We want to build an unmanned cargo aircraft that takes off and lands vertically and flies on a wing in between. The buyers are small freight operators who supply islands and mountain clinics. Their own technicians will fly it, take it apart for the road and repair it with hand tools. I expect to sell 60 a year.

It has to carry 30 kg. The standard box is 340 x 280 x 240 mm, and one person should be able to load it. A trip is 250 km in all, out and back, at 100 km/h or more, without refuelling or charging, with two take-offs and two landings: count on three minutes of hover in all. Petrol can be had anywhere they go, mains power only at their base. Take-off mass may be up to 165 kg, and our permit draft assumes 102 kg empty. The hangar door allows a span of 7.2 m, and no piece may be longer than 2.8 m on the trailer. It lands on level grass at up to 1.5 m/s, must stand 3 g in flight, and works in rain from -10 to +40 °C. Any fuel tank must be kept apart from high-current wiring.

Each aircraft should cost us no more than €60,000 to build, with its share of the tooling, so watch the labour hours and the moulds. We have machining, welding, sheet metal, woodworking and a paint shop in house. Around us are foundries, moulders of plastics and rubber, a composites firm, thermoformers, printing bureaus, extruders and the usual aviation and electronics dealers.

The designer's answer:

**1. Hover and cruise need different power sources**

At 165 kg the weight is 165 × 9.81 = 1,619 N. At 110 km/h I expect about 150 N of drag. That is 4.6 kW of useful power, or 7.1 kW at the shaft with a propeller efficiency of 0.65. Hover takes about four times as much, but for only three minutes.

- All-electric: 250 km takes 2.3 h, so about 16 kWh. The chosen packs hold 0.15 kWh/kg, which makes over 100 kg of battery. It loses.
- Tilting rotors save a propeller, but add pivots and actuators that an operator must maintain.
- Chosen: four fixed electric lift rotors and one petrol pusher. The price is the drag and dead weight of parked rotors.

**2. The rotors set the plan**

Each rotor must give 405 N in hover. A diameter of 1,194 mm needs an ideal 4.9 kW, or 7.0 kW at a figure of merit of 0.7. At 3,250 rpm that is 20.7 N m, against 22 N m rated. Full thrust is 640 N at 4,000 rpm and needs about 33 of the 34 N m peak. It gives 1.58 times the weight. Direct drive saves a gearbox.

The booms lie 1,015 mm from the middle, which leaves about 100 mm in plan between blade tips and fuselage. The rotors stand 940 mm ahead of and behind the origin.

Two strings of two packs give 88.8 V and 32 Ah. Hover draws about 350 A, so three minutes use 17.5 Ah.

**3. A wing that comes apart outside the booms**

The span is 6.5 m and the area about 3.3 m². Cruise at 110 km/h needs a lift coefficient near 0.86. A one-piece wing fails the trailer limit, so each side has an inner panel and an outer panel.

A 60 x 3.7 mm tube of 7075 aluminium runs through the fuselage and both inner panels. At 3 g half the lift is 2,428 N, acting about 1.3 m outside the bay wall: 3,160 N m / 8,680 mm³ = 364 MPa, against about 480 MPa at yield. This ignores the relief from the wing's own weight. A 52 x 2.5 mm tube carries the outer panel and sees about 324 MPa at the joint.

The rear boom bolt also passes through the outer panel's rear pin, so one M8 screw locks both. Two hand screws lock each inner panel.

**4. The tail closes the frame above the propeller wash**

A plain stabiliser between the booms would lie in the pusher's wash. I lean the fins inward and join them by a stabiliser 437 mm above the booms. Its underside clears the top of the propeller disc by about 80 mm. The tail splits in the middle, and each half clamps to its boom.

**5. Fuel in the middle, power outside its walls**

Fuel burns off, so the 28-litre tank lies near the centre of gravity, in a closed bay with plywood walls. Lift cables pass outside the bay, and the power panel sits on the outer face of its gasketed door. The tank slides out forwards. Its feed hose runs in a fire sleeve, and a valve on the tank shuts when the 12 V supply is cut.

Ahead of the bay come cargo, then batteries. Between partition and battery tray there are 310 mm, and between the rails 388 mm. The hatch opens upwards over both.

**6. Legs that flex without letting the propeller strike**

The 812 mm pusher disc stands 86 mm above the ground. Rigid struts would pass the landing shock into the plywood, so two sprung bows of 10 mm 7075 plate carry the aircraft. A section 70 mm wide takes 1,167 mm³ × 460 MPa = 537 N m, or 2.15 kN per foot at a lever of 250 mm. With about 75 mm of flex the four feet store 320 J. Landing at 1.5 m/s asks for 186 J, plus about 35 J from the third of the weight that the rotors don't carry. Rubber pads let the bows rock in their seats.

**7. Control surfaces**

The worst hinge moment is about 2.1 N m, on an aileron at 120 km/h with a moment coefficient of 0.35. The servos are rated 5 N m, 10 N m peak, and drive through equal arms of 36 mm. Each surface turns on a steel rod that draws out for repair.

**8. Cost chooses the materials**

Carbon sandwich would be lighter, but 60 sets of large shells mean many hours of lay-up. Formed ASA needs one mould per shape and little labour. It is too soft to carry load alone, so plywood ribs, spruce stringers and aluminium tubes do that. The boom shells are PC-ABS, because warm controllers sit on them. Routed maple blades need no mould. They must be thick to stay clear of flutter, which I estimate above 5,000 rpm, against 4,200 rpm at most.

**Making**

- Control surfaces: ASA sheet, laser-cut and wrapped hot round a form, on laser-cut ABS ribs.
- Shells and fixed skins: vacuum-formed, then routed. Moulds run on past the trim line.
- Frames, ribs and webs: laser-cut plywood. The tank bay's plates are tenoned; the inner web and the outer spar are halved into their ribs.
- Tubes: sawn and drilled in jigs; those that plug together at the transport joints are chamfered.
- Fairings, wing tips, tail corners, hatch frames and hinges: printed in PA12, without tooling.
- Brackets and hardpoints: milled or sawn aluminium.
- Legs: milled to outline, as a laser leaves fine cracks in 7075, then rolled to an inside radius of 80 mm.
- Tank: rotation-moulded polyethylene, 3 mm thick.
- Bought: motors, controllers, engine with starter and generator, servos, packs, avionics, connectors, latches, valves and screws.

**Assembly and service**

1. Bond bay walls, tank floor and frames; insert sleeve, tank and door.
2. Add keels, cargo floor, shelves, bearers and firewall.
3. Close the fuselage halves over them; add fairings, root ribs and legs.
4. Fit the engine on its rubber mounts.
5. Build wing panels, booms and tail halves apart, with their cables inside.
6. Slide on the inner panels, then the outer ones; offer the booms up from below, where their plugs mate, and add the tail.
7. Load the batteries, hang the hatches and fit the blades last.

The shelves lift out through the rear hatch. Servos come out through taped covers, and packs charge at their own sockets.

**Check against the brief**

- 30 kg payload: to be tested. By estimate 122.4 kg empty, 30 kg of cargo and 12.6 kg of fuel make exactly the 165 kg allowed, with no reserve. What taller bows, the feed hose's duct and any heaters or stronger motors add must come off the fuel, of which 250 km needs about 10 kg. A full tank leaves only 21.6 kg for cargo.
- Empty mass 102 kg: missed. My estimate with these materials, cables and hoses is 122.4 kg. The specification says so, or operators would overload the aircraft, and it must rise by what all these add; can your permit draft follow?
- Box: met; it goes in with its 240 mm side lengthwise, in 310 mm, and takes 340 of 388 mm across and 280 of just over 300 mm in height. Loading by one person: to be tested.
- 250 km at 100 km/h: to be tested. At 0.6 kg/kWh, 12.6 kg lasts about 3 h, or 325 km at 110 km/h.
- Three minutes of hover: to be tested; 55% of the charge on paper.
- Span: met, 6.5 of 7.2 m. Longest piece: met, about 2.49 of 2.8 m, the outer panel with its tube.
- 1.5 m/s landing: missed on paper. The bows hold in a level touchdown on four feet, but nose-up by 2° the propeller touches the grass, so they must be taller. The landing has still to be tested.
- 3 g: to be tested. On paper the tubes pass, and so do the first two ribs of each outer panel, which are 12 mm thick. The first may carry 3.6 kN, about 4.6 MPa in shear. The second may carry 1,490 N m at the joint / 0.318 m between the two = 4.7 kN, about 6 MPa. Birch plywood bears about 9.5 MPa. At 6 mm they would see about 9 MPa, which is close for plywood, and 12 MPa, which is too much. The glued joints that pass these loads into the spar web have to be worked out before release.
- Rain: to be tested.
- -10 to +40 °C: to be tested. Whether packs chilled by a long cruise still give 350 A for the landing has to be worked out; they may need heaters. Skins and ribs of all control surfaces have 1.5 mm beside their outer brackets. Fitted at 20 °C, the elevators shrink about 0.8 mm there at -10 °C and grow about 1.1 mm at 60 °C in strong sun; the ailerons, the longest, 1.0 and 1.3 mm. A gap of 0.7 mm would bind. Ribs on both sides of the middle bracket, with 0.5 mm of play at most, locate elevators and rudders, so that the rudders don't hang on their skins.
- Tank apart from high-current wiring: met for the tank; the bay's walls lie between. Missed for its sleeved feed hose, which shares the space outside the right wall with lift cables, and the bay behind it with the starter's leads. It needs its own closed duct as far as the firewall, drained overboard, whose run past those cables has to be worked out.
- Hand tools: met for the transport joints, servos and blades. Damage under a bonded skin means cutting and gluing.
- €60,000: not costed. Bought parts, labour hours and the share of the moulds must be added up before release.

**Weak spots**

- With full cargo the centre of gravity lies an estimated 52 mm forward of the origin, and about 62 mm once the fuel is burnt; I wanted 50 mm at most. The packs have only 70 mm to move aft, which would still leave about 53 mm, so the elevators' trim at 62 mm must be worked out first. The box must stand against the partition. The front rotors then need about 427 N and 21.8 N m each in hover, against 22 N m rated. The figure of merit is a guess, so neither this nor the 34 N m peak is shown to be enough: both must be measured on a stand, and stronger motors fitted if they fall short.
- In a landing at 1.5 m/s the propeller has at best 24 mm left, as the rear bow takes a little more than half the load. Nose-up by 2° uses that up. The autopilot stops the engine before touchdown; taller bows, whose stress has to be worked out, must keep the stopped blades clear.
- Losing one lift rotor in hover means losing the aircraft. So the autopilot may hover only over closed-off ground, its radius worked out from height and drift; spare rotors would cost cargo.
- Full thrust draws up to 700 A: 350 A from each string and 175 A to each rotor. A blown fuse drops the aircraft, so the strings have 400 A fuses, as 300 A ones wouldn't carry that for long, and the rotors 200 A ones. The autopilot allows 30 s of it in each hover, as the pack plugs bear no more. At about 11 A/mm² that warms the leads by some 21 K at most.

**Next**

1. Work out the bows' height, the duct's run, the landing ground, the ribs' glued joints, the packs' heating and the elevators' trim, then the new empty mass and the cost.
2. Bring model and autopilot up to date: the model that follows has neither the taller bows nor the duct yet.
3. Release it only then; deliver none until the open tests are passed and the permit states the new mass.

design.py (build123d, millimetres) builds the pieces and their assembly, and ends with product, the parts list, where each made piece names the folder of its shop programs. Part 1 of 6:

FILE: design.py
"""Cargo drone: four electric lift rotors on two booms, a petrol pusher and an inverted-U tail.

x points forward, y to the left wing; x = 0 lies midway between the rotors.
"""

import math
from functools import cache
from types import SimpleNamespace

from build123d import *


SHELL, PLY, ALLOY, HARD_ALLOY, SHEET_ALLOY = "ASA", "plywood", "aluminium 6061-T6", "aluminium 7075-T6", "aluminium 5052-H32"
BOOM_SHELL = "PC-ABS"  # the booms carry warm controllers
BOND = 0.1  # glue line
PLAY = 0.2  # on the diameter of tubes that are bonded in
TAPE, RESIN, TAPE_BRIDGE = 0.3, 0.2, 12  # glass tape that laps the seams of the shells from inside; its bed in a doubly curved one; how far from a nose it crosses
RIM = 0.09  # trimmed off a formed shell at each glued edge
SEAM = 0.3  # between panels that come apart
RIB, WEB, SHELF = 6, 4, 6  # plywood
DOUBLE_RIB = 2 * RIB  # at the root of each inner panel, and the first two of each outer one
OVERRUN = 12  # moulds run on past the trim line
WAVE = 0.5  # a wave washer, pressed flat
CLEAR = {3: 3.4, 4: 4.5, 5: 5.5, 6: 6.6, 8: 9}
PITCH = {2.5: 0.45, 3: 0.5, 4: 0.7, 5: 0.8, 6: 1, 8: 1.25}
HAND = {1: "left", -1: "right"}
HALF = {1: "upper", -1: "lower"}

# Wing: NACA 4415. Its own axes lie in the chord plane, with x = 0 on the main tube.
WING_Z, INCIDENCE = 625, 3
ROOT_Y, JOINT_Y, CAP_Y, TIP_Y = 350, 1110, 3170, 3250
ROOT_LE, TIP_LE, ROOT_TE, OUTER_TE = 240, 22, -385, -368
CAMBER, THICKNESS, TRAILING_EDGE = 0.04, 0.15, 1.5
SKIN = 1.1  # what the sheet thins to
TIP_BEVEL, PRINT_WALL = 38, 2
WING = Pos(0, 0, WING_Z) * Rot(0, -INCIDENCE, 0)
# Wing structure
# The long drawn tubes slide in each other with 0.6 of play on the diameter.
TUBE_Z = 19
SLEEVE, JOINER, SPAR_TUBE, PIN_TUBE, CROSS_TUBE = (63, 1.2), (60, 3.7), (52, 2.5), (20, 2), (26, 2.8)  # diameter, wall
SPAR_TUBE_Y = 760, 1860
FRONT_PIN, REAR_PIN, PIN_START, REAR_PIN_START = (188, 6), (-243, 14), 300, 270
SPAR_X, CAP, CAP_TOP, CAP_BOTTOM, INNER_WEB_X = -70, (20, 3), (58, 40.3), -14.2, -275
CAP_LENGTH = CAP_Y - JOINT_Y - 2
POWER_WAY, SIGNAL_WAY = (68, 20, 44), (-196, 16, 24)  # x, z, diameter
RIB_NOSE, RIB_TAIL = 0.027, 36  # ribs stop short of the leading edge by this share of the chord, clear of the nose's tape, and short of the trailing edge
STRINGER, STRINGER_NOTCH = (8, 6), 6.7  # depth and width
# Stringers: the panel, its last rib, and where they lie under the upper and the lower skin, as shares of the chord.
STRINGERS = {"Inner stringer": ("inner", 4, (0.15, 0.28, 0.44, 0.57, 0.69), (0.13, 0.3, 0.44, 0.57, 0.69)),
             "Outer stringer": ("outer", 6, (0.14, 0.57), (0.18, 0.63)), "Short stringer": ("outer", 3, (0.34,), ())}
SOCKET, LOCK_Y, LOCK_HEAD, LOCK_SHANK, LOCK_THREAD = (32, 28, 32), 330, (14, 40), 33, 12

# Booms. Rows: x, half width, top and bottom from the tube's axis, half width of the flat.
BOOM_Y, BOOM_Z, ROTOR_X, BOOM_WALL = 1015, 568, 940, 1.25
BOOM_END, BOOM_TOP = -1226, 35
BOOM_PLAIN = 54, BOOM_TOP, BOOM_TOP, 19
BOOM_ROWS = [(BOOM_END - OVERRUN, 30, 30, 30, 1), (-1200, 30, 30, 30, 1), (-1140, 34, 31, 32, 4), (-1070, 49, 33, 36, 15), (-1005, 72, BOOM_TOP, 40, 32), (-ROTOR_X, 82, BOOM_TOP, 42, 42),
             (-870, 72, BOOM_TOP, 41, 34), (-800, 59, BOOM_TOP, 38, 26), (-720, *BOOM_PLAIN), (110, *BOOM_PLAIN), (160, 54, 39, 35, 18), (210, 54, 51, 35, 14),
             (260, 54, 55, 35, 12), (330, 54, 46, 35, 16), (420, *BOOM_PLAIN), (720, *BOOM_PLAIN), (800, 59, BOOM_TOP, 37, 26), (870, 73, BOOM_TOP, 39, 35),
             (ROTOR_X, 83, BOOM_TOP, 40, 42), (1000, 73, 34, 37, 32), (1035, 50, 27, 28, 17), (1051, 28, 16, 16, 8), (1057, 10, 6, 6, 3)]
BOOM_BOLTS = ((100, 65), (-243, 30))  # x, height of the hardpoint
# Boom structure
BOOM_TUBE, BOOM_TUBE_X, BOOM_TAPE = (56, 1.5), (-1356, 985), (-1140, 24)  # tape: where it starts, width
RING_D, LUG, LUG_TOP = 66, 24, 43
HARDPOINT, HARDPOINT_PINS = (32, 36), (((-11, 32.5), (11, 32.5)), ((-11.5, 4.5), (11.5, 25.5)))  # pins: x and height, front and rear
RING_PIN, RIB_PIN = (5, 65), (4, 45)  # spring pins
MOTOR_BOLTS, TABLE, TABLE_Z, BRACKET = (60, 80), 94, (16, 36), 12
FORMER_X = -540, -80, 500
BOOM_PLUGS = {"power": (61, -1, 52), "signal": (-157, 1, 30)}  # x, inboard or outboard, length
PLUG_Y, PLUG_WIDTH, PLUG_Z, PLUG_HEIGHT, SADDLE = 39, 18, 36.5, 50, (30, 28)  # each half is so high from where they meet; saddle: length, height
TAIL_CABLE_X, TAIL_CABLE_D = -1040, 14
ESC_X, ESC, ESC_BOLTS, ESC_STRIP = 700, (190, 70, 26), (174, 26), (194, 38, 5)
ESC_INLET = 62, 32, 40, 18  # towards the wing, to the side, length, width
COUPLING, COUPLING_SLIT, COUPLING_PIN_X = (60, 1.8, 200), (3, 100), -1264  # diameter, wall, length; the slit's width and length
BAND, BAND_X = (20, 0.8), (-1238, -1290)

# Lift motors and 47 x 16 inch blades: 405 N each at 3,250 rpm in hover, 640 N at 4,000 rpm.
# In maple the blades are half as thick again as in carbon, which keeps flutter above 5,000 rpm
# Rows: radius, leading and trailing edge in plan, their heights, thickness.
MOTOR_D, MOTOR_HEIGHT, MOTOR_HUB = 165, 62, 74
ROTOR_HUB, ROTOR_PILOT, ROTOR_BOLTS, ROTOR_PLATE = 18, 15, 40, (54, 4)
ROTOR_ROWS = [(0, 38, -38, 9, 9, 28), (28, 38, -38, 9, 9, 26), (70, 39, -43, 10, 5, 18.2), (115, 40, -57, 13, -11, 16.5), (165, 44, -76, 14, -25, 17), (230, 44, -68, 13, -17, 16),
              (330, 39, -52, 13, -5, 13.5), (450, 30, -35, 13, 4, 10.5), (550, 18, -23, 13, 9, 7), (597, 3, -17, 13, 12, 4.5)]
ROTORS = {"front left": (1, 1, -1, 16), "front right": (1, -1, 1, 2), "rear left": (-1, 1, 1, -7), "rear right": (-1, -1, -1, -23)}  # end, side, hand, angle

# Engine and 32 x 13 inch pusher: 570 N standing at 6,950 rpm, 150 N in cruise at 6,250 rpm.
CRANK_Z, FIREWALL_X, FIREWALL, SHIELD = 492, -620, 9, 0.5
HULL_END, FIREWALL_FACE = FIREWALL_X, FIREWALL_X + FIREWALL  # the shell laps the firewall's rim, and the heat shield caps both
FIREWALL_ANGLE, ANGLE_Z, ANGLE_BOLTS, ANGLE_GAUGE = (25, 3, 100), 510, (80, 50), 15  # leg, wall, length; pitch on the firewall and on the bearer
MOUNT_BOLTS, CASE_BOLTS, GENERATOR_D = (116, 176), 100, 108
ISOLATOR, ISOLATOR_STUDS, STANDOFF, MOUNT_PLATE = (30, 20), (23, 12), (18, 32), 6
ENGINE_X = FIREWALL_X - SHIELD - ISOLATOR[1] - STANDOFF[1] - MOUNT_PLATE
CYLINDER_X, EXHAUST_Y, FLANGE_X = -57, 98, -208
PUSHER_HUB, PUSHER_PILOT, PUSHER_BOLTS, PUSHER_PLATE, PUSHER_ANGLE = 44, 12, 46, (62, 5), 34
PUSHER_ROWS = [(0, 45, -45, 22, 22, 64), (28, 41, -41, 22, 22, 60), (70, 31, -31, 28, 14, 30), (115, 30, -32, 33, 8, 18), (170, 32, -35, 32, 11, 13), (240, 30, -32, 29, 15, 9),
               (320, 22, -25, 27, 19, 6), (380, 12, -17, 25, 21, 4.5), (406, 2, -11, 24, 22.5, 3.5)]

# Tail: NACA 0012. Stabiliser and fins have x = 0 at the leading edge and y running outward, then down.
TAIL_LE, TAIL_CHORD, TAIL_THICKNESS = -1640, 415, 0.12
FIN_SPAN, FIN_SLOPE = 510, 59
CORNER_Y = BOOM_Y - FIN_SPAN * math.cos(math.radians(FIN_SLOPE))
STAB_Z = BOOM_Z + FIN_SPAN * math.sin(math.radians(FIN_SLOPE))
STAB = Pos(TAIL_LE, 0, STAB_Z)
FIN = Pos(TAIL_LE, CORNER_Y, STAB_Z) * Rot(-FIN_SLOPE, 0, 0)
CORNER_LEGS = 50, 32  # along the stabiliser, along the fin
STAB_END = CORNER_Y - CORNER_LEGS[0]
POD_NOSE, POD_TAPER, POD_TIP = 87, -320, -422
# Tail structure
TAIL_TUBE_X = BOOM_TUBE_X[0] - 2, -1800
TAIL_SPAR, FIN_SPAR_WALL, TAIL_SPAR_X, TAIL_JOINER, SPAR_STOP = (20, 0.9), 2, -100, (18, 1.5, 240), 8
TAIL_WAY = -55, 0, 22
TIE_X, TAIL_CAP, TIE_HOLE = -195, 3, 13  # the pin that locks the halves together; the plate that closes each; the way in for a lock screw

# Control surfaces: a wrapped skin on ribs, which turns on a steel rod.
FLAP_SKIN, FLAP_RIB, HINGE_ROD, HINGE_REACH = 1, 4, 4, 21
HINGE_ANGLE, HINGE_WIDTH, HINGE_SCREW = (35, 20, 3), 12, 12
ROD_PLAY, ROD_INSERT, ROD_PULLER = 0.3, (7, 8), (2.5, 6)  # end play; the insert for the screw that keeps a rod in; the thread that draws it out
HINGE_SLOT = 2  # how far a bracket's slot runs on into the flanks
AILERON_AXIS, TAIL_AXIS = (-266, 12), (-305, 0)
AILERON_COVE, TAIL_COVE, AILERON_START = -251, -294, 1440
# A surface grows with heat more than its spar. slot: its width; play: from the inner and from the outer brackets to the ribs beside them
AILERON = SimpleNamespace(nose=17.5, chord=102, length=860, horn=0, hinges=(-390, -130, 130, 390), slot=6, play=(0.5, 1.5), droop=6.7, travel=20)
ELEVATOR = SimpleNamespace(nose=13.5, chord=110, length=694, horn=0, hinges=(-310, 0, 310), slot=6, play=(0.5, 1.5), droop=0, travel=25)
RUDDER = SimpleNamespace(nose=13.5, chord=110, length=424, horn=59, hinges=(-180, 0, 180), slot=6, play=(0.5, 1.5), droop=0, travel=25)
AILERON_Y, ELEVATOR_Y, RUDDER_Y = (1872, 2738), 353, 246
RUDDER_END = RUDDER_Y + RUDDER.length / 2 + 2
STAB_ROOT = 2 * ELEVATOR_Y - STAB_END
TIE_Y = STAB_ROOT + RIB + SOCKET[1] / 2
HORN, HORN_HEEL, HORN_PLATE, PUSHROD = 36, -33, 3, 120
HORN_TAB, HORN_SCREWS = (-15, -60), (-20, -55)  # inside the surface, on its chord line
SERVO_CASE, SERVO_BOLTS, SERVO_OFFSET, ARM_SLOT = (-13, 47, 26), (-20, 54), 17.5, (48, 8)
SERVO_BAY, SERVO_COVER = (88, 112), (108, 130, 1)  # along the chord, along the span, thickness
SERVO_RIB = -SERVO_OFFSET - RIB / 2  # from the horn
INNER_RIB_Y = [ROOT_Y + SEAM + DOUBLE_RIB / 2, 520, 750, BOOM_Y - (HARDPOINT[1] + RIB) / 2, BOOM_Y + (HARDPOINT[1] + RIB) / 2, JOINT_Y - SEAM - RIB / 2]
OUTER_RIB_Y = [JOINT_Y + DOUBLE_RIB / 2, AILERON_START - DOUBLE_RIB / 2, AILERON_Y[0] + SERVO_RIB, sum(AILERON_Y) / 2, AILERON_Y[1] + SERVO_RIB, CAP_Y - RIB / 2]

# Fuselage. Rows: x, half width, heights of belly, crease and top, fullness of the shoulder.
HULL_WALL = 2.2
HULL_ROWS = [(FIREWALL_X - OVERRUN, 174, 378, 537, 626, 0.62), (-540, 222, 335, 560, 643, 0.66), (-440, 256, 302, 580, 660, 0.72), (-300, 280, 276, 596, 680, 0.8),
             (-150, 290, 266, 606, 700, 0.86), (0, 292, 265, 611, 711, 0.88), (150, 294, 265, 611, 710, 0.84), (300, 298, 265, 603, 700, 0.76), (500, 308, 265, 579, 695, 0.7),
             (700, 317, 267, 553, 694, 0.68), (880, 316, 274, 528, 689, 0.67), (1020, 298, 287, 506, 668, 0.66), (1130, 263, 305, 485, 633, 0.64), (1220, 210, 327, 464, 584, 0.62),
             (1290, 147, 351, 445, 527, 0.6), (1335, 92, 373, 430, 478, 0.6), (1364, 46, 394, 420, 442, 0.6), (1377, 16, 406, 415, 423, 0.6)]
HULL_DRAFT, CREASE_ROUND = 0.03, 10
# The wing root flares into the fuselage. Rows: y, leading edge, trailing edge, thickness, drop.
ROOT_FLARE = [(120, 345, -490, 0.112, 9), (200, 305, -455, 0.127, 4), (280, 262, -408, 0.143, 1), (320, 246, -391, 0.149, 0), (ROOT_Y, ROOT_LE, ROOT_TE, THICKNESS, 0)]
FLARE_SEAM = -85  # the flare is two printed fairings, bonded on
FLARE_EDGE = [(-160, 200), (-85, 192), (0, 170), (75, 160), (150, 160), (200, 177), (220, 192), (245, 205)]  # in plan, where their edge is 1 thick
HATCH = Pos(315, 0, 639) * Rot(0, 6.5, 0)  # the plane of the cargo hatch's rim
HATCH_LENGTH, HATCH_GAP, HATCH_OPEN = 830, 1, 105
REAR_HATCH_X, REAR_HATCH_Y = (-455, 20), 153
HINGE_Y, HINGE_HEIGHT, HINGE_LEAN, HINGE_FOOT, HINGE_PIN = 116, 11, 5.9, (7, 30, 22), 3  # foot: from, to, width
LATCH_X, LATCH_DROP, LATCH_HOLE = (425, 780), 15, 8.2  # along the rim
LATCH_REACH, LATCH_TAB, KEEPER = 41, (1.55, 3), (4, 10, 1.8)  # to the keeper; the hook's height and thickness; the keeper's neck, its length and its collar
LATCH_RAMP = 3, 13, 1.5, 1.8  # from and to, beside the keeper; the flare and the bevel of the hook's tip
# Under the rear hatch: a channel frame in each bay, and a flush quarter-turn stud on each side.
HATCH_FRAMES, HATCH_FRAME_Y = {"Front hatch frame": (-311, 4), "Rear hatch frame": (-442, -334)}, 138  # from and to, at the skin
FRAME_FOOT, FRAME_SLOPE, FRAME_WEB, FRAME_FLANGE = (6, 679.5), 8.5, 1.6, (10, 1.6, 2.4)  # a point of their underside; flanges: width, upper, lower
STUD_AT, STUD_BASE, STUD_BOSS, STUD_GRIP, STUD_PIN = (-290, 118), (18, 14), (40, 7), 46, (2, 13.5)  # base: head, stem; boss: diameter, depth
STUD_SHANK, STUD_KEEPER, KEEPER_SLOT, KEEPER_RAMP = 5, (24, 3, 17, 24), (19, 6), 2.3  # keeper: width, sheet, how far it runs on past the stud, its leg
SEAL, SEAL_LAP, SEAL_SQUEEZE, HULL_TAPE, WALL_BEAD = 3, 10, 1.6, 40, 4
ANTENNA_X, ANTENNA_HOLE, ANTENNA_SEAT, ANTENNA_STEM = (-530, 120, 213), 9, 0.25, 14
SWITCHES, SWITCH_HOLE = ((-533, 440), (-459, 428)), 12.2
GROUND_SOCKET, PITOT, PITOT_D, PITOT_DEPTH, PANEL_SEAT = (-378, 424), (-10, 385), 8, 225, 0.2
STATIC_PORT, STATIC_D, WEEP_X, WEEP_Y, WEEP_D = (800, 478), 6, (-335, 100, 300), 32, 6  # flush ports on both sides, and drain holes in the belly
# Inside the fuselage
REAR_FRAME_X, MAIN_FRAME_X, ARCH_X, NOSE_FRAME_X = -321, 143, 321, 1146
SIDE_WAY, ENGINE_WAYS, ENGINE_WAY_D = 205, (100, 480, 440), 26  # for cables: y; y and two heights; diameter
WALL_Y, FLOOR_Z, KEEL_END, TANK_Z = 153, 345, 960, 367
# Tenons: from, to. Into the rear frame, the main frame and the firewall by height; into the cargo floor and the bay's walls along x.
REAR_TENONS, MAIN_TENONS = {"wall": [(400, 440), (560, 600)], "bearer": [(322, 350), (620, 646)]}, {"wall": [(335, 358), (662, 684)], "keel": [(303, 325)]}
FIREWALL_TENON, KEEL_TENONS, FLOOR_TENONS, BAR_TENON = (490, 530), [(230, 290), (730, 790)], [(-230, -170), (0, 60)], 30
BEARER_WINDOW = [(-545, 425), (-440, 385), (-338, 365), (-338, 610), (-440, 604), (-545, 575)]
DOORWAY, DOOR, DOOR_SCREWS, GASKET = (147, 640), (173, 345.5, 657, 28), ((165, 385), (165, 500), (165, 615), (55, 353.5), (55, 649)), (3, 2)  # half width, heights, corner; gasket: free, fitted
WALL_WAY, WALL_WAY_D, DRAIN, DRAIN_AT = (80, 627), 20, (12, 1, 86), (131, 141)
SHELF_Z = {"avionics": 510, "engine": 400}
SHELF_WIDTH = {"avionics": 280, "engine": 200}
SHELF_TAB, SHELF_GAP, CLEAT = (24, 56), 10, (30, 20, 10)  # tab: width, pitch; the gap in front lets the tabs draw out
PARTITION = [(222, 354), (248, 395), (260, 540), (260, 570), (218, 630), (175, 668)]  # y, z of its left half
PARTITION_SCREWS, HOSE_WAY = ((236, 400), (249, 555)), (266, 484)
STAY_FOOT, STAY_HEAD, STAY_TUBE, STAY_ROD, STAY_EYE, CLEVIS = (520, 373), (420, 648), (14, 250), (6, 265), (14, 5), 22  # pivots: x, z
LASHING_X = 380, 620
TANK, TANK_X, TANK_R, TANK_WALL = (450, 284, 238), -85, 30, 3
FILLER_X, FILLER, TANK_OUTLET, TANK_HOLES = 68, (68, 14), (80, 85), (48, 18, 18)
FILLER_HOLE, FILLER_BORE = 50, 36  # in the crown
TANK_BOSSES = {"Filler": (54, 12, 42, 2), "Outlet": (26, 12, 12, 1)}  # diameter, height, thread, pitch
# Hoses, each pushed on barbs a little over its bore: the feed, 5 x 9 in a fire sleeve; the pickup, 4 x 6; the vent, 3 x 5; pitot and static, 2.5 x 4.
HOSES = {"feed": (14, 5.5, 16), "pickup": (6, 4.4, 12), "vent": (5, 3.4, 11), "air": (4, 2.8, 10)}  # outside; the barb's diameter and length
VALVE, VALVE_COIL, FUEL_BORE, HOSE_CLAMP = 20, 28, 3, (0.6, 7, 4)  # clamp: band, width, from the barb's root
FEED_WAY, UNION_AT, UNION_REACH, UNION_STEM = (-SIDE_WAY, 400), (-124, 426), 31, 19  # y and z in the rear frame and in the firewall
PUMP_OUTLET, CARBURETTOR_INLET = (14, 0, 26), (-32, -14, -80)
AIR_PORTS, STATIC_STEM = {"pitot": (38, 1), "left": (24, 1), "right": (16, -1)}, 4  # on the autopilot: x, side
PAD, PAD_GAP = 12, 8  # foam, and the gap that it fills: it takes up the scatter and the swelling of tank and packs
TANK_BAR_X, TANK_BAR, TANK_PAD, PACK_PAD = (-200, -60), 50, (170, 50), (150, 24)
RAIL, RAIL_Y, RAIL_X, RAIL_PITCH, RAIL_SINK = (16, 8), 202, (160, 900), 40, 11.2
RAIL_FIXINGS = 200, 400, 560, 720, 880
TEE_NUTS = {4: (15, 1, 5.5), 5: (17, 1.2, 6.5)}  # thread: flange, its thickness, barrel
PACK, PACK_X, TRAY, TRAY_WINDOW, STRAP, STRAP_PITCH = (224, 90, 163), 760, 1.5, 66, (30, 1.5), 120
PACK_SOCKET, PACK_PLUG = (12, 128), (28, 26, 36)  # how far it stands out, and its height; the plug's size
MAIN_FUSE, FUSE_STUDS, FUSE_SCREWS = (1025, 85), 62, 106  # on the cargo floor, one for each string
TRUNKING, TRUNKING_X, TRUNKING_Y = (28, 16, 1.2, 2), (312, 870), 60  # width, depth, wall, corner
PANEL, PANEL_Z, BUSBAR, BUSBAR_Y, BUSBAR_Z, BUS_PITCH = (290, 150, 8), 535, (130, 20, 3), 70, {"plus": 9, "minus": -55}, 26
PANEL_NOTCH = (-84, 0), -28  # between the contactor and the busbars: from, to; its floor
TERMINALS, TERMINAL_FLANGE = {6: (9, 15), 8: (12, 18)}, 3  # thread: shank and flange of its brass bush
SPRING_WASHER = {6: (14, 1.5), 8: (15, 2)}  # diameter, and thickness when pressed flat
CABLE_LUGS = {"Cable lug": (6, 14, 3, 11), "Feed lug": (8, 20, 4, 18)}  # screw, width and thickness of the palm, barrel
FUSE, FUSE_BODY, FUSE_PITCH = (68.6, 16, 1), (29, 19, 11), 50.8  # the MEGA size
CONTACTOR, CONTACTOR_SCREWS, SHUNT = (-110, BUSBAR_Z["plus"]), 76, (-80, BUSBAR_Z["minus"])
BOARD, BOARD_HOLES, BOARD_AT, BOARD_SPACER = (120, 112, 1.6), (110, 100), (-396, -66), 12
SERVO_PLUGS = (30, 51), (-37.5, -22.5, -7.5, 7.5, 22.5, 37.5)  # on the board: two rows of six
BOARD_PLUGS = {"plus": (-52, 37), "minus": (-52, 21.5), "backup": (-51, 8), "autopilot": (2, 16), "throttle": (14, 48), "radio": (-36, 50), "starter": (-22, 50), "regulator": (-7, 50),
               "fuel": (13, 34), "tacho": (-53, -12), "ignition switch": (-42, -50), "arming switch": (-28, -50), "contactor": (-14, -50), "shunt": (0, -50), "packs": (14, -50)}
CONNECTOR, CONNECTOR_DEPTH = {"Power": POWER_WAY[2], "Signal": SIGNAL_WAY[2], "Tail": BOOM_TUBE[0] - 2 * BOOM_TUBE[1]}, 20
# Bought boxes: shelf or wall, place, size, pitch of their two screws.
BOXES = {"Autopilot": ("avionics", (-390, 70), (100, 56, 34), 80), "Radio": ("avionics", (-535, 70), (90, 60, 22), 70), "Backup pack": ("avionics", (-530, -70), (140, 46, 44), 110),
         "Rectifier": ("engine", (-535, 28), (120, 70, 36), 100), "Regulator": ("engine", (-405, -55), (64, 44, 22), 48), "Ignition": ("engine", (-535, -55), (84, 52, 28), 60),
         "Master switch": ("avionics", (-415, 120), (60, 34, 40), 44), "Fuel pump": ("firewall", (0, 412), (80, 40, 40), 60)}

# Legs
LEG_X, LEG_PLATE, LEG_TOP, LEG_WIDTH = (450, -280), 10, 258, (70, 52)
LEG_CORNER, LEG_SLOPE, LEG_TOE, LEG_BEND, TOE_ROUND = 199, 62, 393, 80, 10
# Each bow rocks in two seats: rubber pads above and below it, between saddles that sleeves hold apart.
LEG_BOLTS, LEG_HOLE, LEG_PAD = (52, 224), 17, (108, 28, 68)  # the bow's ears: width, and their length at the edge and at the root
LEG_SEAT, LEG_SADDLE, LEG_RUBBER = (100, 24), 4, (8, 7)  # rubber of 50 Shore A: free, fitted
LEG_SLEEVE, LEG_BUSH, LEG_SPACER = (14, 2.5, LEG_PLATE + 2 * LEG_RUBBER[1]), 9, (18, 4.5, 43)  # a rubber bush so long lines each hole of the bow
# Its backing plate stands with twin tenons in two cheeks, which are bonded and bolted to the keels or the bay's walls.
LEG_BACKING, BACKING_WINDOW, BACKING_TENONS, BACKING_SCREW = (72, 10), (44, 184), [(-30, -14), (14, 30)], 12
BACKING_Z = LEG_TOP + LEG_RUBBER[1] + LEG_SADDLE + LEG_SPACER[2] + LEG_BACKING[1] / 2
CHEEK, CHEEK_Y, WIDE_WASHER = 3, WALL_Y - RIB / 2, (5.3, 15, 1.2)
# From and to, from the leg; bottom and top; bolts, from the backing's middle.
CHEEKS = {"Keel cheek": ((-100, 100), (290, FLOOR_Z - RIB), ((-86, -2), (86, -2))), "Wall cheek": ((-38, 130), (305, TANK_Z - RIB), ((-22, 28), (116, 14)))}


# ---------------------------------------------------------------- forms that several pieces share

LOW, HIGH = (Align.CENTER, Align.CENTER, Align.MIN), (Align.CENTER, Align.CENTER, Align.MAX)
SPANWISE, CROSSWISE, LENGTHWISE = Rot(-90, 0, 0), Plane.YZ.location, Plane.XZ.location
FAR = 4000


def grid(across, along):
    return [(i * across / 2, j * along / 2) for i in (-1, 1) for j in (-1, 1)]


def circle_of(diameter, count, start=0):
    return [(diameter / 2 * math.cos(a), diameter / 2 * math.sin(a)) for a in (math.radians(start + 360 * k / count) for k in range(count))]


def box(x=(-FAR, FAR), y=(-FAR, FAR), z=(-FAR, FAR)):
    (x0, x1), (y0, y1), (z0, z1) = sorted(x), sorted(y), sorted(z)
    return Solid.make_box(x1 - x0, y1 - y0, z1 - z0, Plane((x0, y0, z0)))


def rod(start, way, diameter, length):
    return Solid.make_cylinder(diameter / 2, length, Plane(start, z_dir=way))


def about(middle, size):
    return middle - size / 2, middle + size / 2


def outline(*runs):
    """A closed wire through splines (lists of points) and corners (single points)."""
    runs = [run if isinstance(run, list) else [Vector(run)] for run in runs]
    edges = []
    for run, following in zip(runs, runs[1:] + runs[:1]):
        if len(run) > 1:
            edges.append(Edge.make_spline(run, parameters=list(range(len(run)))))
        if (run[-1] - following[0]).length > 1e-6:
            edges.append(Edge.make_line(run[-1], following[0]))
    return Wire(edges)


def weights(poles):
    """Three poles stand for a quarter of an ellipse."""
    return [1, math.sqrt(0.5), 1] if len(poles) == 3 else None


def bezier_edge(poles):
    a, b, *rest = map(Vector, poles)
    if len(rest) == 1 and abs((b - a).length - (rest[0] - b).length) < 1e-6:
        return Edge.make_tangent_arc(a, b - a, rest[0])
    return Edge.make_bezier(*poles, weights=weights(poles)) if rest else Edge.make_line(a, b)


def bezier_wire(curves):
    return Wire([bezier_edge(poles) for poles in curves])


def row_slopes(rows):
    rates = [[(v - u) / (b[0] - a[0]) for u, v in zip(a, b)] for a, b in zip(rows, rows[1:])]
    return [rates[0], *([2 * p * q / (p + q) if p * q > 0 else 0 for p, q in zip(a, b)] for a, b in zip(rates, rates[1:])), rates[-1]]


def flowing(rows, section):
    """A loft along x that passes through the rows and never overshoots them; section(row) gives a ring of Bezier curves."""
    slopes = row_slopes(rows)
    faces = [Face(bezier_wire(section(row))) for row in (rows[0], rows[-1])]
    for a, b, out, into in zip(rows, rows[1:], slopes, slopes[1:]):
        third = (b[0] - a[0]) / 3
        net = [a, [v + third * s for v, s in zip(a, out)], [v - third * s for v, s in zip(b, into)], b]
        if a[1:] == b[1:]:
            faces += [Face.extrude(bezier_edge(poles), (3 * third, 0, 0)) for poles in section(a)]
        else:
            faces += [Face.make_bezier_surface(list(poles), weights(poles[0]) and [weights(poles[0])] * 4) for poles in zip(*map(section, net))]
    return Solid(Shell(faces))


def wing_foil(y):
    """A section: y, leading edge, trailing edge, camber, thickness."""
    lead = ROOT_LE + (TIP_LE - ROOT_LE) * (y - ROOT_Y) / (TIP_Y - ROOT_Y)
    trail = ROOT_TE + (OUTER_TE - ROOT_TE) * (min(y, JOINT_Y) - ROOT_Y) / (JOINT_Y - ROOT_Y)
    return y, lead, trail, CAMBER, THICKNESS


def tail_foil(y):
    return y, 0, -TAIL_CHORD, 0, TAIL_THICKNESS


def foil_point(foil, half, u):
    y, lead, trail, camber, thickness = foil
    s, chord = u * u, lead - trail
    mean = camber * ((0.8 * s - s * s) / 0.16 if s < 0.4 else (0.2 + 0.8 * s - s * s) / 0.36)
    depth = 5 * thickness * (0.2969 * u - 0.126 * s - 0.3516 * s ** 2 + 0.2843 * s ** 3 - 0.1036 * s ** 4)
    return Vector(lead - s * chord, y, chord * (mean + half * depth) + half * s * TRAILING_EDGE)


def foil_z(foil, half, x):
    return foil_point(foil, half, math.sqrt((foil[1] - x) / (foil[1] - foil[2]))).Z


def foil_side(foil, half, inset=0.0, short=0.0):
    """Points of the upper or lower surface from the nose aft, set in by inset, ending short of the trailing edge."""
    end, points = math.sqrt(1 - short / (foil[1] - foil[2])), []
    for u in (end * k / 20 for k in range(21)):
        way = (foil_point(foil, half, u + 1e-6) - foil_point(foil, half, u)).normalized()
        points.append(foil_point(foil, half, u) + Vector(-way.Z, 0, way.X) * half * inset)
    return points


def foil_wire(foil, inset=0.0, short=0.0):
    return outline(foil_side(foil, 1, inset, short)[::-1] + foil_side(foil, -1, inset, short)[1:])


def skin_wire(foil, half, wall=None):
    """Half a section as far as the chord plane: solid, or a skin of that wall."""
    outer = foil_side(foil, half)
    if wall is None:
        return outline(outer, (foil[2], foil[0], 0))
    inner = foil_side(foil, half, wall, wall)
    return outline(outer, (foil[2], foil[0], 0), (inner[-1].X, foil[0], 0), inner[::-1])


def rib_face(foil, wall=SKIN, taped=True):
    """The room between the skins, laid flat: x forward, y up."""
    with BuildSketch() as face:
        add(Plane.XZ.to_local_coords(Face(foil_wire((0, *foil[1:]), wall + BOND, RIB_TAIL))))
        if taped:
            split(bisect_by=Plane.YZ.offset(foil[1] - RIB_NOSE * (foil[1] - foil[2])), keep=Keep.BOTTOM)
    return face.sketch


def make_nose_tape(foils, side=1):
    """Lies round the inside of a leading edge and laps both skins."""
    def nose(foil, inset):
        return foil_side(foil, 1, inset)[3::-1] + foil_side(foil, -1, inset)[1:4]

    with BuildPart() as tape:
        loft([Face(outline(nose(foil, SKIN + BOND), nose(foil, SKIN + BOND + TAPE)[::-1])) for foil in foils], ruled=True)
    return handed(tape.part, side)


def boom_section(row, half):
    """Half a section of the boom: a flat between two rounded shoulders."""
    x, width, height, flat = row[0], row[1], row[2 if half > 0 else 3], row[4]
    poles = [(width, 0), (width, height), (flat, height)]
    left, right = ([(x, side * y, half * z) for y, z in poles] for side in HAND)
    return [left, [left[-1], right[-1]], right[::-1], [right[0], left[0]]]


def inset_rows(rows, wall, ways):
    """The rows of the room inside a wall, which is open at the first row; ways says how each size moves inward."""
    shifts = [-1] + [0] * (len(rows) - 2) + [-wall]
    return [(row[0] + shift, *(v + shift * s + way * wall * math.hypot(1, s) for v, s, way in zip(row[1:], slopes[1:], ways))) for row, slopes, shift in zip(rows, row_slopes(rows), shifts)]


@cache
def boom_body(half, wall=0.0):
    rows = inset_rows(BOOM_ROWS, wall, (-1, -1, -1, 0)) if wall else BOOM_ROWS
    return flowing(rows, lambda row: boom_section(row, half))


def hull_poles(row):
    """The left half of a section of the fuselage: from the crown over the crease to the keel."""
    x, width, belly, crease, top, full = row
    upper = [(share, top - HULL_DRAFT * share * width) for share in (0, 0.3, full)] + [(0.88, crease + 0.55 * (top - crease))]
    lower = [(0.92, crease - 0.6 * (crease - belly))] + [(share, belly + HULL_DRAFT * share * width) for share in (0.8, 0.4, 0)]
    upper, lower, corner = *([Vector(x, share * width, z) for share, z in poles] for poles in (upper, lower)), Vector(x, width, crease)
    start, end = (corner + leg.normalized() * min(CREASE_ROUND, 0.3 * leg.length) for leg in (upper[-1] - corner, lower[0] - corner))
    return [*upper, start, corner, end, *lower]


def inner_poles(row, slopes, wall):
    """The same inside a wall that is measured square to the surface; both ends run on past the middle plane."""
    poles, ahead = hull_poles(row), hull_poles([v + s for v, s in zip(row, slopes)])
    inward = [(b - a).cross(Vector(1, 0, 0)).normalized() for a, b in zip(poles, poles[1:])]
    walls = [wall * (1.2 if k in (2, 8) else 1) for k in range(len(poles))]  # a curve follows its middle pole only in part
    moved = [pole + sum((n * depth * math.hypot(1, (next_pole - pole).dot(n)) for n in pair), Vector()) / (1 + pair[0].dot(pair[1]))
             for pole, next_pole, depth, *pair in zip(poles, ahead, walls, inward[:1] + inward, inward + inward[-1:])]
    return [Vector(moved[0].X, -0.5, moved[0].Z), *moved[1:-1], Vector(moved[-1].X, -0.5, moved[-1].Z)]


def hull_wire(poles):
    return Wire([Edge.make_bezier(*poles[4::-1]), Edge.make_line(poles[0], poles[-1]), Edge.make_bezier(*poles[:5:-1]), Edge.make_bezier(*poles[6:3:-1])])


@cache
def hull_body(wall=0.0):
    """The left half of the pod, or the room inside a wall of that thickness."""
    if not wall:
        return Solid.make_loft([hull_wire(hull_poles(row)) for row in HULL_ROWS])
    return Solid.make_loft([hull_wire(inner_poles(row, slopes, wall)) for row, slopes in zip(inset_rows(HULL_ROWS, wall, [0] * 5), row_slopes(HULL_ROWS))])


@cache
def flare_body(wall=0.0):
    return Solid.make_loft([WING * Pos(0, 0, -drop) * foil_wire((y + 0.1 * wall, lead, trail, CAMBER, thickness), wall, 6 * wall) for y, lead, trail, thickness, drop in ROOT_FLARE])


@cache
def hull_cut(origin, x_dir, z_dir, wall):
    plane = Plane(origin, x_dir, z_dir)
    cut = hull_body(wall).intersect(Face.make_rect(FAR, FAR, plane))
    return plane.to_local_coords(max(cut.faces(), key=lambda face: face.area))


def hull_room(plane, thickness, across=None, wall=HULL_WALL + 1.5 * BOND):
    """The outline that a plate about this plane has room for inside the fuselage; across mirrors the left half."""
    a, b = (hull_cut(tuple(plane.offset(s * thickness / 2).origin), tuple(plane.x_dir), tuple(plane.z_dir), wall) for s in (-1, 1))
    with BuildSketch() as room:
        add(a)
        add(b, mode=Mode.INTERSECT)
        if across:
            split(bisect_by=across)
            mirror(about=across)
    return room.sketch


@cache
def on_hull(point, way):
    """The plane that touches the outside where a line through the point leaves it."""
    side = -1 if point[1] < 0 or way[1] < 0 else 1
    start, heading = Vector(point[0], side * point[1], point[2]), Vector(way[0], side * way[1], way[2])
    at, normal = max(hull_body().find_intersection_points(Axis(start, heading)), key=lambda hit: hit[0].dot(heading))
    at, normal = Vector(at.X, side * at.Y, at.Z), Vector(normal.X, side * normal.Y, normal.Z)
    ahead = Vector(0, 0, 1) if abs(normal.X) > 0.7 else Vector(1, 0, 0)
    return Plane(at, ahead - normal * ahead.dot(normal), normal)


def latch_planes(side):
    return [on_hull(tuple((HATCH * Pos(x, 0, -LATCH_DROP)).position), (0, side, 0)) for x in LATCH_X]


def rear_latch_plane():
    return on_hull((REAR_HATCH_X[0] - LATCH_DROP, -20, 0), (0, 0, 1))


def side_plane(x, z):
    return on_hull((x, 0, z), (0, -1, 0))


def antenna_plane(x):
    top = on_hull((x, 1, 0), (0, 0, 1))
    return Plane((x, 0, top.origin.Z + BOND / 2), z_dir=(top.z_dir.X, 0, top.z_dir.Z))


def pitot_plane():
    return Plane(on_hull((0, *PITOT), (1, 0, 0)).origin, z_dir=(1, 0, 0))


def keeper_plane(latch, turn):
    """Where the keeper stands on a hatch, so that its neck passes through the latch's hook."""
    hook = (latch.location * Rot(0, 0, turn) * Pos(LATCH_REACH, 0, LATCH_TAB[0] + LATCH_TAB[1] / 2)).position
    return on_hull(tuple(hook), tuple(on_hull(tuple(hook), tuple(latch.z_dir)).z_dir))


def hatch_latches(hatch):
    """The side, the seat and the turn of each."""
    return [(side, plane, -90 * side) for side in HAND for plane in latch_planes(side)] if hatch == "cargo" else [(-1, rear_latch_plane(), 0)]


def keeper_planes(hatch):
    return [keeper_plane(plane, turn) for _, plane, turn in hatch_latches(hatch)]


def stud_plane(side=1):
    """x points to the nearer wall."""
    seat = on_hull((STUD_AT[0], side * STUD_AT[1], 0), (0, 0, 1))
    return Plane(seat.origin, Vector(0, side, 0) - seat.z_dir * side * seat.z_dir.Y, seat.z_dir)


def static_plane(side):
    return on_hull((STATIC_PORT[0], 0, STATIC_PORT[1]), (0, side, 0))


def hull_holes(side):
    """The drilled holes of one half of the fuselage: a plane on the outside, and a diameter."""
    below = [(x + dx, LEG_BOLTS[1] / 2, LEG_SPACER[0] + 0.5) for x in LEG_X for dx in about(0, LEG_BOLTS[0])] + [(x, WEEP_Y, WEEP_D) for x in WEEP_X] + [(*DRAIN_AT, DRAIN[0] + BOND)]
    holes = [(plane, LATCH_HOLE) for plane in latch_planes(side)] + [(static_plane(side), STATIC_D + BOND)]
    holes += [(Plane(on_hull((x, side * y, 0), (0, 0, -1)).origin, z_dir=(0, 0, -1)), diameter) for x, y, diameter in below]
    if side < 0:
        holes += [(side_plane(*at), SWITCH_HOLE) for at in (*SWITCHES, GROUND_SOCKET)] + [(rear_latch_plane(), LATCH_HOLE), (pitot_plane(), PITOT_D)]
    return holes


def wing_point(x, y, z):
    return (WING * Pos(x, y, z)).position


def root_holes():
    """Where the wing's tubes and cables pass the fuselage's side: a point on the middle plane, and a diameter."""
    return [(wing_point(x, 0, z), diameter) for x, z, diameter in ((0, TUBE_Z, SLEEVE[0] + 3 * PLAY), (*POWER_WAY[:2], 32), SIGNAL_WAY, (*REAR_PIN, CROSS_TUBE[0] + PLAY))]


def wing_x(x, half, y=BOOM_Y):
    """Where on the chord the upright line at x meets a skin."""
    tilt = math.radians(INCIDENCE)
    return (x + foil_z(wing_foil(y), half, x) * math.sin(tilt)) / math.cos(tilt)


def boom_bolt_x():
    return BOOM_BOLTS[0][0], wing_point(REAR_PIN[0], 0, REAR_PIN[1]).X


def boom_rings():
    """What is pinned and bonded on a boom's tube, and where."""
    return [("Boom lug", x) for x in boom_bolt_x()] + [("Motor bracket", end * ROTOR_X + dx) for end in HAND for dx in about(0, MOTOR_BOLTS[0])]


def cap_top(y):
    return CAP_TOP[0] + (CAP_TOP[1] - CAP_TOP[0]) * (y - JOINT_Y) / (CAP_Y - JOINT_Y)


def handed(part, side):
    return part if side > 0 else part.mirror(Plane.XZ)


def laid(part):
    """The piece as it lies in its machine."""
    with BuildPart() as piece:
        add(part)
    return piece.part


# ---------------------------------------------------------------- fuselage

@cache
def hull_shell():
    with BuildPart() as shell:
        add(hull_body())
        add(hull_body(HULL_WALL), mode=Mode.SUBTRACT)
        add(box(x=(-FAR, HULL_END + RIM)), mode=Mode.SUBTRACT)
    return shell.part


def round_cutout(x, y, diameter):
    return x, y, diameter, diameter, diameter / 2


def cutout_sketch(cutouts):
    with BuildSketch() as sketch:
        for x, y, length, width, radius in cutouts:
            with Locations((x, y)):
                Circle(radius) if length == 2 * radius else RectangleRounded(length, width, radius)
    return sketch.sketch


def hull_cutouts():
    """What is routed out of the crown: x, y, length, width, corner radius."""
    return [(sum(REAR_HATCH_X) / 2, 0, REAR_HATCH_X[1] - REAR_HATCH_X[0], 2 * REAR_HATCH_Y, 4), round_cutout(FILLER_X, 0, FILLER_HOLE),
            *(round_cutout(x, 0, ANTENNA_HOLE) for x in ANTENNA_X)]


def make_fuselage(side):
    with BuildPart() as half:
        add(handed(hull_shell(), side))
        add(box(y=about(0, 2 * RIM)), mode=Mode.SUBTRACT)
        add(HATCH * box(x=(0, HATCH_LENGTH), z=(0, 300)), mode=Mode.SUBTRACT)
        extrude(Pos(0, 0, WING_Z + 5) * cutout_sketch(hull_cutouts()), amount=200, mode=Mode.SUBTRACT)
        for plane, diameter in hull_holes(side):
            add(rod(plane.offset(12).origin, -plane.z_dir, diameter, 26), mode=Mode.SUBTRACT)
        for at, diameter in root_holes():
            add(rod(at, (0, side, 0), diameter, ROOT_Y), mode=Mode.SUBTRACT)
    return half.part


@cache
def flare_shell():
    with BuildPart() as shell:
        add(flare_body())
        add(flare_body(PRINT_WALL).cut(box(x=about(FLARE_SEAM, 2 * PRINT_WALL + BOND), y=(0, ROOT_Y - RIB - BOND))), mode=Mode.SUBTRACT)
        add(hull_body(-BOND), mode=Mode.SUBTRACT)
        edge = [Vector(x, y, WING_Z) for x, y in FLARE_EDGE]
        extrude(Face(outline(edge, (edge[-1].X, 0, WING_Z), (edge[0].X, 0, WING_Z))), amount=100, dir=(0, 0, 1), mode=Mode.SUBTRACT)
        for x, z in (FRONT_PIN, REAR_PIN):
            add(rod(wing_point(x, LOCK_Y, z), (0, 0, 1), LOCK_HEAD[0] + 1, 100), mode=Mode.SUBTRACT)
    return shell.part


UPRIGHT = Rot(0, -90, 0)  # as the fairings stand in the printer


def make_root_fairing(end, side):
    with BuildPart() as fairing:
        add(UPRIGHT * handed(flare_shell(), side))
        add(box(z=(FLARE_SEAM + end * BOND / 2, end * FAR)), mode=Mode.INTERSECT)
    return fairing.part


def hatch_boxes():
    """What each hatch takes of the shell, in its own axes."""
    return {"cargo": box(x=(HATCH_GAP, HATCH_LENGTH - HATCH_GAP), z=(RIM, 300)),
            "rear": box(x=(REAR_HATCH_X[0] + 1.5, REAR_HATCH_X[1] - 1.5), y=about(0, 2 * REAR_HATCH_Y - 3), z=(CRANK_Z + 110, FAR))}


def keeper_holes(hatch):
    return [rod(plane.offset(5).origin, -plane.z_dir, KEEPER[0] + PLAY, 12) for plane in keeper_planes(hatch)]


def make_cargo_hatch():
    with BuildPart() as hatch:
        add(HATCH.inverse() * hull_body())
        add(HATCH.inverse() * hull_body(HULL_WALL), mode=Mode.SUBTRACT)
        add(hatch_boxes()["cargo"], mode=Mode.INTERSECT)
        mirror(about=Plane.XZ)
        add([HATCH.inverse() * hole for hole in keeper_holes("cargo")], mode=Mode.SUBTRACT)
    return hatch.part


def make_rear_hatch():
    with BuildPart() as hatch:
        add(hull_shell())
        add(hatch_boxes()["rear"], mode=Mode.INTERSECT)
        mirror(about=Plane.XZ)
        add(keeper_holes("rear") + stud_holes(BOND), mode=Mode.SUBTRACT)
    return hatch.part


def stud_holes(play):
    return [rod(plane.offset(5).origin, -plane.z_dir, STUD_BASE[1] + play, 20) for plane in map(stud_plane, HAND)]


FRAME_AXES = Pos(FRAME_FOOT[0], 0, FRAME_FOOT[1]) * Rot(0, -FRAME_SLOPE, 0)  # the webs lean as the hatch swings


def make_hatch_frame(name):
    """A ring of channel, bonded under the rear hatch just inside its seal."""
    width, upper, lower = FRAME_FLANGE
    back, front = ((FRAME_AXES.inverse() * Pos(on_hull((x, 1, 0), (0, 0, 1)).origin)).position.X for x in HATCH_FRAMES[name])
    skin, under = (FRAME_AXES.inverse() * hull_body(HULL_WALL + BOND + depth) for depth in (0, upper))

    def plan(inset):
        return Pos((back + front) / 2, 0) * cutout_sketch([(0, 0, round(front - back) - 2 * inset, 2 * (HATCH_FRAME_Y - inset), 16 - inset)])

    with BuildPart() as hollow:
        extrude(plan(FRAME_WEB), amount=100)
        add(under, mode=Mode.INTERSECT)
        add(box(z=(-1, lower)), mode=Mode.SUBTRACT)
    with BuildPart() as frame:
        extrude(plan(0), amount=100)
        extrude(plan(width), amount=100, mode=Mode.SUBTRACT)
        add(hollow.part, mode=Mode.SUBTRACT)
        if name == "Front hatch frame":
            boss = rod(stud_plane().offset(5).origin, -stud_plane().z_dir, STUD_BOSS[0], STUD_BOSS[1] + 5)
            add(FRAME_AXES.inverse() * boss.cut(stud_holes(3 * PLAY)[0]))
            extrude(plan(0), amount=100, mode=Mode.INTERSECT)
        else:  # round the nut of the hook's keeper
            seat = keeper_planes("rear")[0]
            add(FRAME_AXES.inverse() * rod((seat.origin.X, abs(seat.origin.Y), seat.origin.Z + 5), -seat.z_dir, 14, 15), mode=Mode.SUBTRACT)
        add(skin, mode=Mode.INTERSECT)
        split(bisect_by=Plane.XZ, keep=Keep.BOTTOM)
        mirror(about=Plane.XZ)
    return frame.part


def keeper_axes():
    """The left stud's keeper: on the stud's axis, with z down it."""
    return stud_plane().offset(-STUD_GRIP).location * Rot(180, 0, 0)


def keeper_corners():
    """Its shelf lies square to the stud, and its leg on the wall."""
    (_, sheet, beyond, leg), lean = STUD_KEEPER, math.asin(stud_plane().z_dir.Y)
    corner = (CHEEK_Y - sheet / 2 - keeper_axes().position.Y + sheet / 2 * math.sin(lean)) / math.cos(lean)
    return [(-beyond, sheet / 2), (corner, sheet / 2), (corner + leg * math.sin(lean), sheet / 2 + leg * math.cos(lean))]


def keeper_bolt():
    """In the middle of the sheet, two thirds down the leg."""
    _, corner, toe = (Vector(x, 0, z) for x, z in keeper_corners())
    return corner + (toe - corner) * 2 / 3


def keeper_bolt_hole():
    at = (keeper_axes() * Pos(keeper_bolt())).position
    return at.X, at.Z, CLEAR[5]

def make_stud_keeper():
    """The stud's pin passes the slot and, as it turns, climbs the bevel and draws the hatch down."""
    (width, sheet, *_), (_, corner, toe) = STUD_KEEPER, (Vector(x, 0, z) for x, z in keeper_corners())
    across = (toe - corner).normalized().cross(Vector(0, 1, 0))
    with BuildPart() as keeper:
        extrude(Plane.XZ * bent_section(keeper_corners(), sheet, sheet), amount=width / 2, both=True)
        with BuildSketch():
            SlotOverall(*KEEPER_SLOT)
        extrude(amount=sheet, mode=Mode.SUBTRACT)
        chamfer(keeper.edges(Select.LAST).group_by(Axis.Z)[-1], KEEPER_RAMP)
        add(rod(keeper_bolt() - across * sheet, across, CLEAR[5], 2 * sheet), mode=Mode.SUBTRACT)
    return keeper.part


def make_hatch_seal(hatch):
    """Bonded under the edge of the opening and backed by frames and sills."""
    def zone(grow):
        if hatch == "cargo":
            return HATCH * box(x=(-grow, HATCH_LENGTH + grow), z=(max(-grow, 0), 300))
        return box((REAR_HATCH_X[0] - grow, REAR_HATCH_X[1] + grow), about(0, 2 * (REAR_HATCH_Y + grow)), (CRANK_Z + 100, FAR))

    with BuildPart() as seal:
        add(hull_body(HULL_WALL - SEAL_SQUEEZE))
        add(zone(SEAL_LAP).cut(box(y=(-FAR, 0))), mode=Mode.INTERSECT)
        add(zone(SEAL_LAP + 1).cut(zone(-2), hull_body(HULL_WALL + BOND)), mode=Mode.SUBTRACT)
        add(zone(-SEAL_LAP).cut(box(x=about(REAR_FRAME_X, SEAL_LAP))), mode=Mode.SUBTRACT)  # a rung parts the tank's bay from the avionics
        add(hull_body(HULL_WALL + SEAL), mode=Mode.SUBTRACT)
        mirror(about=Plane.XZ)
    return seal.part


def hull_tapes():
    """What each tape covers of the seam between the halves."""
    crown, nose = (CRANK_Z + 100, FAR), NOSE_FRAME_X + 2 * SEAL_LAP
    return {"Keel tape": box(x=(FIREWALL_FACE + 1, FAR)).cut(box(x=(-FAR, nose), z=(CRANK_Z, FAR))),
            "Crown tape": box(x=(MAIN_FRAME_X + RIB, ARCH_X - 2 * SEAL_LAP), z=crown), "Rear crown tape": box(x=(FIREWALL_FACE + 1, REAR_HATCH_X[0] - 2 * SEAL_LAP - 2), z=crown)}


def make_hull_tape(name):
    end = HULL_ROWS[-1][0] - TAPE_BRIDGE
    with BuildPart() as tape:
        add(hull_body(HULL_WALL + RESIN))
        add(hull_tapes()[name].cut(box(y=(-FAR, 0)), box(y=(HULL_TAPE / 2, FAR)), box(x=(end, FAR))), mode=Mode.INTERSECT)
        add(hull_body(HULL_WALL + RESIN + TAPE).cut(box(x=(end - TAPE, FAR))), mode=Mode.SUBTRACT)
        mirror(about=Plane.XZ)
        add([rod((x, 0, CRANK_Z), (0, 0, 1), 2 * ANTENNA_HOLE + 2, 300) for x in ANTENNA_X] + [rod((NOSE_FRAME_X, *PITOT), (1, 0, 0), PITOT_D + 1, 300)], mode=Mode.SUBTRACT)
    return tape.part


def plate_room(plane, thickness, across=None, sealed=None):
    """A plate's outline; within the rectangle `sealed` (from, to, and the height above which) it leaves room for a hatch's seal."""
    with BuildSketch() as room:
        add(hull_room(plane, thickness, across))
        if sealed:
            with Locations((sealed[0], sealed[2])):
                Rectangle(sealed[1] - sealed[0], FAR, align=Align.MIN, mode=Mode.SUBTRACT)
            add(hull_room(plane, thickness, across, HULL_WALL + SEAL + BOND))
    return room.sketch


def frame_room(x, sealed=None):
    """It is notched over the keel's tape."""
    room = plate_room(Plane.YZ.offset(x), RIB, Plane.YZ, sealed)
    with BuildSketch() as frame:
        add(room)
        with Locations((0, room.bounding_box().min.Y)):
            Rectangle(HULL_TAPE + 24, 7, mode=Mode.SUBTRACT)
    return frame.sketch


def tenons(spans, at, depth=RIB, upright=True, play=0.0):
    """Tenons on the edge of a plate, or with play their mortises; they lie about `at`."""
    with BuildSketch() as sketch:
        for start, end in spans:
            middle, size = (at, (start + end) / 2), (depth + play, end - start + play)
            with Locations(middle if upright else middle[::-1]):
                Rectangle(*(size if upright else size[::-1]))
    return sketch.sketch


def mortises(spans, upright=True, play=PLAY):
    """For the plates that stand on either side."""
    return [tenons(spans, side * WALL_Y, upright=upright, play=play) for side in HAND]


def angle_bolts():
    return [(side * (WALL_Y - RIB / 2 - ANGLE_GAUGE), z) for side in HAND for z in about(ANGLE_Z, ANGLE_BOLTS[0])]


def engine_ways():
    """For the leads of generator, starter, throttle, ignition and pump."""
    return [(side * ENGINE_WAYS[0], z) for side in HAND for z in ENGINE_WAYS[1:]]


def firewall_holes():
    """y, z, diameter."""
    mounts = [(y, CRANK_Z + z) for y, z in grid(*MOUNT_BOLTS)]
    holes = (mounts, CLEAR[8]), (engine_ways(), ENGINE_WAY_D), (angle_bolts(), CLEAR[5]), (box_screws("Fuel pump"), CLEAR[4]), ([UNION_AT], SWITCH_HOLE)
    return [(*at, size) for places, size in holes for at in places]


def make_firewall():
    """Bolted to the two bearers and filleted into the shell. The shelves' tabs lie in its slots, which the heat shield closes."""
    with BuildPart() as wall:
        with BuildSketch():
            add(hull_room(Plane.YZ.offset(FIREWALL_X + FIREWALL / 2), FIREWALL, Plane.YZ))
            add(round_holes(firewall_holes()), mode=Mode.SUBTRACT)
            add(mortises([FIREWALL_TENON], play=2 * PLAY), mode=Mode.SUBTRACT)
            with Locations([(y, z - SHELF / 2 + BOND) for z in SHELF_Z.values() for y in about(0, SHELF_TAB[1])]):
                Rectangle(SHELF_TAB[0] + 3 * PLAY, SHELF + 2 * PLAY, mode=Mode.SUBTRACT)
        extrude(amount=FIREWALL / 2, both=True)
    return wall.part


def make_heat_shield():
    with BuildPart() as shield:
        with BuildSketch():
            add(hull_room(Plane.YZ.offset(HULL_END + 0.5), 1, Plane.YZ, wall=0.0))
            add(round_holes(firewall_holes()), mode=Mode.SUBTRACT)
        extrude(amount=SHIELD / 2, both=True)
    return shield.part


def make_firewall_angle():
    """Its x leg lies on the firewall and its y leg on a bearer."""
    leg, wall, length = FIREWALL_ANGLE
    with BuildPart() as angle:
        with BuildSketch():
            Polygon((0, 0), (leg, 0), (leg, wall), (wall, wall), (wall, leg), (0, leg), align=None)
        extrude(amount=length / 2, both=True)
        with Locations([Plane(at, z_dir=-Vector(way)) for at, way in angle_holes()]):
            Hole(CLEAR[5] / 2)
    return angle.part


def angle_holes():
    """Each with its way in."""
    return [((ANGLE_GAUGE, 0, z), (0, 1, 0)) for z in about(0, ANGLE_BOLTS[0])] + [((0, ANGLE_GAUGE, z), (1, 0, 0)) for z in about(0, ANGLE_BOLTS[1])]


def door_screws():
    return [(side * y, z) for y, z in DOOR_SCREWS for side in HAND]


def doorway():
    with BuildSketch() as opening:
        with Locations((0, (TANK_Z + DOORWAY[1]) / 2)):
            RectangleRounded(2 * DOORWAY[0], DOORWAY[1] - TANK_Z, 16)
    return opening.sketch


def make_bay_frame(x):
    """Closes the tank's bay off from the electrics, whose cables pass outside its walls. The tank slides out through the main frame."""
    rear, reach = x < 0, REAR_HATCH_Y + SEAL_LAP + 1
    with BuildPart() as frame:
        with BuildSketch():
            add(frame_room(x, (-reach, reach, CRANK_Z) if rear else None))
            top = 600 if rear else 672
            with Locations([(side * SIDE_WAY, (440 + top) / 2) for side in HAND]):
                SlotOverall(top - 440, 56, rotation=90, mode=Mode.SUBTRACT)
            with Locations((0, 318)):
                SlotOverall(220, 32, mode=Mode.SUBTRACT)
            add(mortises(sum((REAR_TENONS if rear else MAIN_TENONS).values(), [])), mode=Mode.SUBTRACT)
            if rear:
                add(round_holes([(*FEED_WAY, WALL_WAY_D)]), mode=Mode.SUBTRACT)
            else:
                add(doorway(), mode=Mode.SUBTRACT)
                with Locations(door_screws()):
                    Circle(2.8, mode=Mode.SUBTRACT)
        extrude(amount=RIB / 2, both=True)
    return frame.part


def make_bay_door(thickness=RIB, gasket=False):
    """Shuts the tank in, and carries the power panel."""
    half, bottom, top, corner = DOOR
    with BuildPart() as door:
        with BuildSketch():
            with Locations((0, (bottom + top) / 2)):
                RectangleRounded(2 * half, top - bottom, corner)
            with Locations(door_screws()):
                Circle(CLEAR[4] / 2, mode=Mode.SUBTRACT)
            if gasket:
                add(doorway(), mode=Mode.SUBTRACT)
        extrude(amount=thickness / 2, both=True)
    return door.part


def make_arch():
    """Stands on the floor under the cargo hatch's hinges."""
    with BuildPart() as frame:
        with BuildSketch():
            add(frame_room(ARCH_X, (-FAR, FAR, HATCH.position.Z - 2)))
            split(bisect_by=Plane.XZ.offset(-FLOOR_Z), keep=Keep.BOTTOM)
            with BuildLine():
                foot = RAIL_Y + RAIL[0] / 2 + 1
                half = [(foot, FLOOR_Z - 1), (foot, FLOOR_Z + 30), (235, 480), (235, 590), (170, 660)]
                Line(FilletPolyline(*half, *((-y, z) for y, z in half[::-1]), radius=60) @ 1, half[0])
            make_face(mode=Mode.SUBTRACT)
            with Locations(partition_screws()):
                Circle(2.8, mode=Mode.SUBTRACT)
            with Locations([(side * HOSE_WAY[0], HOSE_WAY[1]) for side in HAND]):
                SlotOverall(16, 7, rotation=90, mode=Mode.SUBTRACT)
        extrude(amount=RIB / 2, both=True)
    return frame.part


def partition_screws():
    return [(side * y, z) for y, z in PARTITION_SCREWS for side in HAND]


def make_partition():
    """Screwed to the arch."""
    with BuildPart() as partition:
        with BuildSketch():
            Polygon(*PARTITION, *((-y, z) for y, z in PARTITION[::-1]), align=None)
            with Locations(partition_screws()):
                Circle(CLEAR[4] / 2, mode=Mode.SUBTRACT)
            with Locations((0, 620)), GridLocations(30, 0, 9, 1):  # vents, narrower than a finger
                SlotOverall(50, 8, rotation=90, mode=Mode.SUBTRACT)
        extrude(amount=WEB / 2, both=True)
    return partition.part


def make_nose_frame():
    with BuildPart() as frame:
        with BuildSketch():
            add(frame_room(NOSE_FRAME_X, (-FAR, FAR, (HATCH * Pos(HATCH_LENGTH + SEAL_LAP, 0, -1)).position.Z)))
            with Locations((0, 485)):
                RectangleRounded(320, 160, 70, mode=Mode.SUBTRACT)
            with Locations(PITOT):
                Circle((PITOT_D + BOND) / 2, mode=Mode.SUBTRACT)
        extrude(amount=RIB / 2, both=True)
    return frame.part


def wall_room(x0, x1):
    with BuildSketch() as room:
        add(plate_room(Plane.XZ.offset(-WALL_Y), RIB, sealed=(REAR_HATCH_X[0] - SEAL_LAP - 1, REAR_HATCH_X[1] + SEAL_LAP + 1, CRANK_Z)))
        with Locations(((x0 + x1) / 2, 0)):
            Rectangle(x1 - x0, FAR, mode=Mode.INTERSECT)
    return room.sketch


def cheek_holes(name, x=0):
    """The screw into the backing's end, then the bolts: x, z, diameter."""
    return [(x + dx, BACKING_Z + dz, CLEAR[5]) for dx, dz in ((0, 0), *CHEEKS[name][2])]


def tank_bar_z():
    return TANK_Z + TANK[2] + PAD_GAP + RIB / 2
